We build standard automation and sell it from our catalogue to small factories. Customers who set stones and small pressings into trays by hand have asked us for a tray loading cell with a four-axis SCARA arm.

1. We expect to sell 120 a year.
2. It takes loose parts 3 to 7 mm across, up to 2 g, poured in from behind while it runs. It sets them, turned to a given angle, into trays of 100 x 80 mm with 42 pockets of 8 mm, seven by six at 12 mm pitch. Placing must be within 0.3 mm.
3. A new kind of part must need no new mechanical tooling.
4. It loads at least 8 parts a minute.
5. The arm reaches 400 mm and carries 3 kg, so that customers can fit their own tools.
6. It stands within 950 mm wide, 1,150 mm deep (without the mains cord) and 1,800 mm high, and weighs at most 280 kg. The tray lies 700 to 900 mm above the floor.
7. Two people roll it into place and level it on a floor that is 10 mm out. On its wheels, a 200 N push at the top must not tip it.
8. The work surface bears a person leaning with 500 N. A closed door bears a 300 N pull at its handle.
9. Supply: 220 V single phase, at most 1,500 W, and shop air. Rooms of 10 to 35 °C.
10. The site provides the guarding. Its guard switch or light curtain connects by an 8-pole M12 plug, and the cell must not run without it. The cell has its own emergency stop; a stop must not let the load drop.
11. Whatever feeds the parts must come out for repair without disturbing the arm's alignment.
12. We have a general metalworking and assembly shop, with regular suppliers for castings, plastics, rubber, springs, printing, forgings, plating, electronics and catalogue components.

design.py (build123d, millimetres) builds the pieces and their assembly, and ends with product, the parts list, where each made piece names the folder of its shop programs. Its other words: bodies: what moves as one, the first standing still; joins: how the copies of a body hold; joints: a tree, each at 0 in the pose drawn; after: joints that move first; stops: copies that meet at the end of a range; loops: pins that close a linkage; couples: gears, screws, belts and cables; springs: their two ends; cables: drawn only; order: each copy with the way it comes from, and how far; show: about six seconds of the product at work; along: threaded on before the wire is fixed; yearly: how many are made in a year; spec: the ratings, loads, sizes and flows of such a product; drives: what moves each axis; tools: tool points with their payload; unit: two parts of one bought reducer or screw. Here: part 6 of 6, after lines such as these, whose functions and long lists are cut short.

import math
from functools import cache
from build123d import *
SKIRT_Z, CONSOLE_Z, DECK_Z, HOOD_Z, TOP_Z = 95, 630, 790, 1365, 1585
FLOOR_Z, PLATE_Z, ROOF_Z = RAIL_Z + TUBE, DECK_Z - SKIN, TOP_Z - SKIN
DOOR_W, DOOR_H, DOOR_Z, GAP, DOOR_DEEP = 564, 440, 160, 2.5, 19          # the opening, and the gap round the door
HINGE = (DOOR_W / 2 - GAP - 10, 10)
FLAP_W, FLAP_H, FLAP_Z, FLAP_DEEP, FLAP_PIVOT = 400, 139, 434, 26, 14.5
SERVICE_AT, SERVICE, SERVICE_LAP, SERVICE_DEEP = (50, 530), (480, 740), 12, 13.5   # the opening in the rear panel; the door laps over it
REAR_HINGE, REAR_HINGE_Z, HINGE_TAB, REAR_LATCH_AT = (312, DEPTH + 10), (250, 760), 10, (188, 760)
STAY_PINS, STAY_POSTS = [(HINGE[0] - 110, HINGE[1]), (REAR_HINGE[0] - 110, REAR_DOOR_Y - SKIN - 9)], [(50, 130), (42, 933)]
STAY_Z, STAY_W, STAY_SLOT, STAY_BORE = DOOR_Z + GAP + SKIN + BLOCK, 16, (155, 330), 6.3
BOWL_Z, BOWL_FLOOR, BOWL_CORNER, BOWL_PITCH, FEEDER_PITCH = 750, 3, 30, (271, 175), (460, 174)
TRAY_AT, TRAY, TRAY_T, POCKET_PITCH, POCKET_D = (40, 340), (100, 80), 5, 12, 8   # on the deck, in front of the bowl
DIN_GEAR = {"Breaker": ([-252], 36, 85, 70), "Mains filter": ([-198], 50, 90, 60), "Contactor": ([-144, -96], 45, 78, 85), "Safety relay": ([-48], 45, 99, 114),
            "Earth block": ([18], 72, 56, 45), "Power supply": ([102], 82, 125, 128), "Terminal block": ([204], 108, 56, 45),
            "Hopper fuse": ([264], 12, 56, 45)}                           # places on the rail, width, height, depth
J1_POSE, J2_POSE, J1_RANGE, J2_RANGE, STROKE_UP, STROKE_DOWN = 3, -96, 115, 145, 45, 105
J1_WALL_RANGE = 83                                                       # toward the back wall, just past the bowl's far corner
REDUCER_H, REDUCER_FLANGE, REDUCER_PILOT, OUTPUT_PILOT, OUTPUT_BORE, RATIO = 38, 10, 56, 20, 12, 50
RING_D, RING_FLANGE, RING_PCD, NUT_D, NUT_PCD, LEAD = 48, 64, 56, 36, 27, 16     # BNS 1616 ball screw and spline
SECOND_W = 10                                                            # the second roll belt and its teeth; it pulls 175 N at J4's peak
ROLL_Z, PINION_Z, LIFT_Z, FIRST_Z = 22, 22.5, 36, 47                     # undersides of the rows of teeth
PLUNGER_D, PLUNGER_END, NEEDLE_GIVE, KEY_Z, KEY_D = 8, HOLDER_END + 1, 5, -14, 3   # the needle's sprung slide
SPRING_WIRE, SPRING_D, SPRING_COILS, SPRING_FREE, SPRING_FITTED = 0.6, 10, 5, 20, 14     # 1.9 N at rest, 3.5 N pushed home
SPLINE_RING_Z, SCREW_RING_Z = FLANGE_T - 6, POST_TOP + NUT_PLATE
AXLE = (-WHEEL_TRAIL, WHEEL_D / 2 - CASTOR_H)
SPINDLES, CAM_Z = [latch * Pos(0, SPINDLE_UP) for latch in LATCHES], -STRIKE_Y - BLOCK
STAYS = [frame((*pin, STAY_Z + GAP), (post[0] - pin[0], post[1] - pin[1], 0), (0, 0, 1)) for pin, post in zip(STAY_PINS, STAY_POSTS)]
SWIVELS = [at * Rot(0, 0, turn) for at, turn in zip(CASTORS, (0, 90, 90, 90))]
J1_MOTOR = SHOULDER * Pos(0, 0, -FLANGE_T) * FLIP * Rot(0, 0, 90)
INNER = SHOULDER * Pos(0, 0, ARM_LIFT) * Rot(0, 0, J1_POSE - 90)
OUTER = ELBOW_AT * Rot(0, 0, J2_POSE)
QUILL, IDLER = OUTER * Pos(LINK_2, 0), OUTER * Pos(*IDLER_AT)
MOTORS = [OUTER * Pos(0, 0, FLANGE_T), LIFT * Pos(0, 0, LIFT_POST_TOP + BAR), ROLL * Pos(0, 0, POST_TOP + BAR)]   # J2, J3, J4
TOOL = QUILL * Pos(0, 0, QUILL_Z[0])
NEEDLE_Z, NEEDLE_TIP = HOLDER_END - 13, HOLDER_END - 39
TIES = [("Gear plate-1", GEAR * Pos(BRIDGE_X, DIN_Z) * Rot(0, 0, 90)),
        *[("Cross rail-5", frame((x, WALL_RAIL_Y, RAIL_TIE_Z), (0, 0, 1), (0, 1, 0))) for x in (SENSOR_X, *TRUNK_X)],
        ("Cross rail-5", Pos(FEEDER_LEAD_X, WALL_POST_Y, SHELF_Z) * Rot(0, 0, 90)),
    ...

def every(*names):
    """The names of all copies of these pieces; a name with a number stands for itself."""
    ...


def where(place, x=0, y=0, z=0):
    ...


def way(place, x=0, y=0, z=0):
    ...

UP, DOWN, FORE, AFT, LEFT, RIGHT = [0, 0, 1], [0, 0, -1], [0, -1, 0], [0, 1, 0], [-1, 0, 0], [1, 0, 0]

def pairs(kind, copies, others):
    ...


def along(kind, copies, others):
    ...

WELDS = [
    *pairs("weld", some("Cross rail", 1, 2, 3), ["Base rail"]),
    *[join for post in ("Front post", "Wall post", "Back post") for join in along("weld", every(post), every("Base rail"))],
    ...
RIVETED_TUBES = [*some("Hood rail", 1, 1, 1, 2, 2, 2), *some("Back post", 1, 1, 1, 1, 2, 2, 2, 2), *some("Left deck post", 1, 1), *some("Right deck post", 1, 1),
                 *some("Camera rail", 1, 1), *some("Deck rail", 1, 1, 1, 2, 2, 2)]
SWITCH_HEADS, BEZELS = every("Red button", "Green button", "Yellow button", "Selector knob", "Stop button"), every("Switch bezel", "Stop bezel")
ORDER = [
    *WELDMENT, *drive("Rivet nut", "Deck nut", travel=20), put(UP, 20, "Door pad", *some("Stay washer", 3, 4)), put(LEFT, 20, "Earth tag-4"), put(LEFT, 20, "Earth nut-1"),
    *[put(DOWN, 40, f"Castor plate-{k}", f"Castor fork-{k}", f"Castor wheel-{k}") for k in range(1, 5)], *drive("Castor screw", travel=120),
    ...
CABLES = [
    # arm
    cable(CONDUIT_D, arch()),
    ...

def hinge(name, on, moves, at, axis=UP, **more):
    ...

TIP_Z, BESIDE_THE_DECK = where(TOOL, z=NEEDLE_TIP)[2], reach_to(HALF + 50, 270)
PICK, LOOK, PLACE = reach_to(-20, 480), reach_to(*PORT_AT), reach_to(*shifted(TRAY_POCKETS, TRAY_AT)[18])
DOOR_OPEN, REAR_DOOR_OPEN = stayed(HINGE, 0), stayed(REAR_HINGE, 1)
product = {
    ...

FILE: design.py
    "joins": [
        *WELDS,
        *[join for sheet in ("Floor", "Gear plate", "Rear panel") for join in pairs("press", [f"{sheet} nut"], [sheet])],
        *[[f"{sheet} stud-1", f"{sheet}-1", "press"] for sheet in ("Rear panel", "Socket panel")], *pairs("press", ["Standoff", "Grommet"], ["Gear plate"]),
        *along("crimp", every("Rivet nut", "Deck nut"), RIVETED_TUBES),
        *along("press", every("Reducer plug"), every("J1 flexspline", "J2 flexspline")), *along("press", every("Cable clamp"), every("Duct gland")),
        *pairs("press", ["Base dowel"], ["Deck plate"]), *pairs("press", ["Column dowel"], ["Base column"]),
        *pairs("press", ["Idler bearing inner", "Pinion bearing inner"], ["Idler shaft"]),
        ["Key pin-1", "Nozzle holder-1", "press"], ["J2 buffer-1", "J2 stop peg-1", "press"],
        *pairs("glue", ["J1 buffer"], ["Stop yoke"]), *along("glue", every("J3 buffer"), every("Spline nut", "Screw nut")),
        *along("glue", every("Wiring duct"), [f"{sheet}-1" for sheet in ("Gear plate", "Floor", "Right side skin") for _ in range(2)]),
        *along("glue", every("Tie mount"), [on for on, _ in TIES]),
        *along("press", SWITCH_HEADS, BEZELS),                            # each head comes captive in its bezel
        *pairs("press", ["Pick needle"], ["Luer adapter"]), *pairs("clamp", ["Stop collar", "Nozzle holder"], ["Quill"]), *pairs("clamp", list(DIN_GEAR), ["DIN rail"]),
        ["Keyboard-1", "Flap-1", "glue"], ["Entry sheet-1", "Back wall-1", "glue"], ["Chute curtain-1", "Back wall-1", "glue"],
        ["Door seal-1", "Rear panel-1", "glue"], ["Door pad-1", "Floor-1", "glue"], ["Bowl skirt-1", "Deck skin-1", "glue"],
        ["Tray-1", "Deck plate-1", "rests"], ["Mouse-1", "Side shelf-1", "rests"], ["Port window-1", "Port ring-1", "rests"],
    ],

    "joints": [
        hinge("J1", "frame", "inner arm", where(INNER), range=[-J1_WALL_RANGE - J1_POSE, J1_RANGE - J1_POSE]),
        hinge("J2", "inner arm", "outer arm", where(OUTER), range=[-J2_RANGE - J2_POSE, J2_RANGE - J2_POSE]),
        hinge("J4", "outer arm", "spline nut", where(QUILL), range=[-360, 360]),
        {"name": "J3", "type": "slide", "on": "spline nut", "moves": "quill", "at": where(QUILL), "axis": UP, "range": [-STROKE_DOWN, STROKE_UP], "after": BESIDE_THE_DECK},
        {"name": "needle", "type": "slide", "on": "quill", "moves": "needle", "at": where(TOOL, z=KEY_Z), "axis": UP, "range": [0, NEEDLE_GIVE]},
        hinge("J1 motor", "frame", "J1 rotor", where(J1_MOTOR)),
        hinge("J2 motor", "outer arm", "J2 rotor", where(MOTORS[0])),
        hinge("screw nut", "outer arm", "screw nut", where(QUILL, z=SCREW_RING_Z)),
        hinge("J3 motor", "outer arm", "J3 rotor", where(MOTORS[1])),
        hinge("idler", "outer arm", "idler", where(IDLER, z=PINION_Z + SECOND_W / 2)),
        hinge("J4 motor", "outer arm", "J4 rotor", where(MOTORS[2])),
        hinge("door", "frame", "door", [*HINGE, DOOR_Z + DOOR_H / 2], range=[0, DOOR_OPEN], after={"latch": 90}, holds_by="hand"),
        hinge("latch", "door", "latch", where(SPINDLES[0]), FORE, range=[0, 90], holds_by=["Latch-1", "Latch handle-1"]),
        hinge("flap", "door", "flap", [0, FLAP_PIVOT, FLAP_Z + FLAP_PIVOT], RIGHT, range=[0, 90], holds_by=["Flap catch-1", "Flap-1"]),
        hinge("rear door", "frame", "rear door", [*REAR_HINGE, SERVICE_AT[1]], DOWN, range=[0, REAR_DOOR_OPEN], after={"rear latch": 90}, holds_by="hand"),
        hinge("rear latch", "rear door", "rear latch", where(SPINDLES[1]), AFT, range=[0, 90], holds_by=["Latch-2", "Latch handle-2"]),
        hinge("stay", "door", "stay", where(STAYS[0])), hinge("rear stay", "rear door", "rear stay", where(STAYS[1])),
        *[joint for k, at in enumerate(SWIVELS, 1) for joint in (
            hinge(f"swivel {k}", "frame", f"fork {k}", where(at, z=-13)), hinge(f"wheel {k}", f"fork {k}", f"wheel {k}", where(at, AXLE[0], 0, AXLE[1]), way(at, y=1)))],
    ],
    "loops": [{"between": [body, "frame"], "type": "slot", "at": [*post, STAY_Z + GAP], "axis": UP, "along": way(at, 1)}
              for body, post, at in zip(("stay", "rear stay"), STAY_POSTS, STAYS)],
    "springs": [{"copy": "Needle spring-1", "from": ["needle", where(TOOL, z=PLUNGER_END)], "to": ["quill", where(TOOL, z=PLUNGER_END + SPRING_FITTED)]}],
    "stops": [
        {"joint": "J3", "at": -STROKE_DOWN, "between": ["Stop collar-2", "J3 buffer-2"]}, {"joint": "J3", "at": STROKE_UP, "between": ["Stop collar-1", "J3 buffer-1"]},
        {"joint": "needle", "at": 0, "between": ["Tool fitting-1", "Nozzle holder-1"]}, {"joint": "needle", "at": NEEDLE_GIVE, "between": ["Luer adapter-1", "Nozzle holder-1"]},
        {"joint": "door", "at": 0, "between": ["Door-1", "Door pad-1"]}, {"joint": "door", "at": DOOR_OPEN, "between": ["Door stay-1", "Stay screw-3"]},
        {"joint": "rear door", "at": 0, "between": ["Rear door-1", "Door seal-1"]}, {"joint": "rear door", "at": REAR_DOOR_OPEN, "between": ["Door stay-2", "Stay screw-4"]},
        {"joint": "flap", "at": 90, "between": ["Flap-1", "Door-1"]}, {"joint": "flap", "at": 0, "between": ["Flap-1", "Flap catch-1"]},
    ],
    "couples": [
        {"follows": "J1 motor", "drive": "J1", "ratio": -RATIO, "between": ["J1 wave generator-1", "J1 flexspline-1"], "unit": True},
        {"follows": "J2 motor", "drive": "J2", "ratio": RATIO, "between": ["J2 wave generator-1", "J2 flexspline-1"], "unit": True},
        # the screw nut also turns with J4, one to one, so that the shaft keeps its height; only its turn for J3 is listed
        {"follows": "screw nut", "drive": "J3", "ratio": -360 / LEAD, "between": ["Screw nut-1", "Quill-1"], "unit": True},
        {"follows": "J3 motor", "drive": "screw nut", "between": ["Lift pulley-1", "Screw pulley-1"], "belt": "Lift belt-1"},
        {"follows": "idler", "drive": "J4", "between": ["Idler shaft-1", "Spline pulley-1"], "belt": "Second roll belt-1"},
        {"follows": "J4 motor", "drive": "idler", "between": ["Roll pulley-1", "Idler pulley-1"], "belt": "First roll belt-1"},
    ],
    "drives": [                                                           # motor torque x ratio x efficiency; the peaks of J1 and J2 are the reducers' limits, that of J4 its second belt's
        {"joint": "J1", "by": ["J1 motor-1", "J1 rotor-1"], "rated": 24, "peak": 56, "speed": 450},
        {"joint": "J2", "by": ["Servo motor-1", "Servo rotor-1"], "rated": 12, "peak": 34, "speed": 600},
        {"joint": "J3", "by": ["J3 motor-1", "J3 rotor-1"], "rated": 150, "peak": 450, "speed": 1000, "brake": True, "with": "J4"},
        {"joint": "J4", "by": ["Servo motor-2", "Servo rotor-2"], "rated": 2.8, "peak": 5, "speed": 2400},
    ],
    "tools": [{"on": "Nozzle holder-1", "at": where(TOOL, z=NEEDLE_TIP), "payload_kg": 3}],
    "cables": CABLES,
    "order": ORDER,
    "show": [                                                             # pick from the bowl, show the part to the lower camera, turn it, set it in the tray
        {"move": {"J3": 30}, "seconds": 0.3}, {"move": PICK, "seconds": 0.7},
        {"move": {"J3": round(BOWL_Z + BOWL_FLOOR + 2 - TIP_Z)}, "seconds": 0.5}, {"move": {"J3": 30}, "seconds": 0.5},
        {"move": LOOK, "seconds": 0.9}, {"move": {"J4": 180, "J3": 10}, "seconds": 0.6}, {"move": {"J3": 30}, "seconds": 0.2},
        {"move": {**PLACE, "J4": -180}, "seconds": 0.9},
        {"move": {"J3": round(PLATE_Z + TRAY_T - TIP_Z)}, "seconds": 0.4}, {"move": {"J3": 30}, "seconds": 0.4},
        {"move": {"J1": 0, "J2": 0, "J4": 0}, "seconds": 1}, {"move": {"J3": 0}, "seconds": 0.3},
    ],
    "spec": {"grams": 230000, "size": [None, None, TOP_Z], "volts": 220, "watts": 1500,
             "flows": [{"of": "air", "bar": 0.8, "in": where(TOOL, z=NEEDLE_TIP + 1), "out": where(TOOL, z=8), "bore": 1.5}]},
}
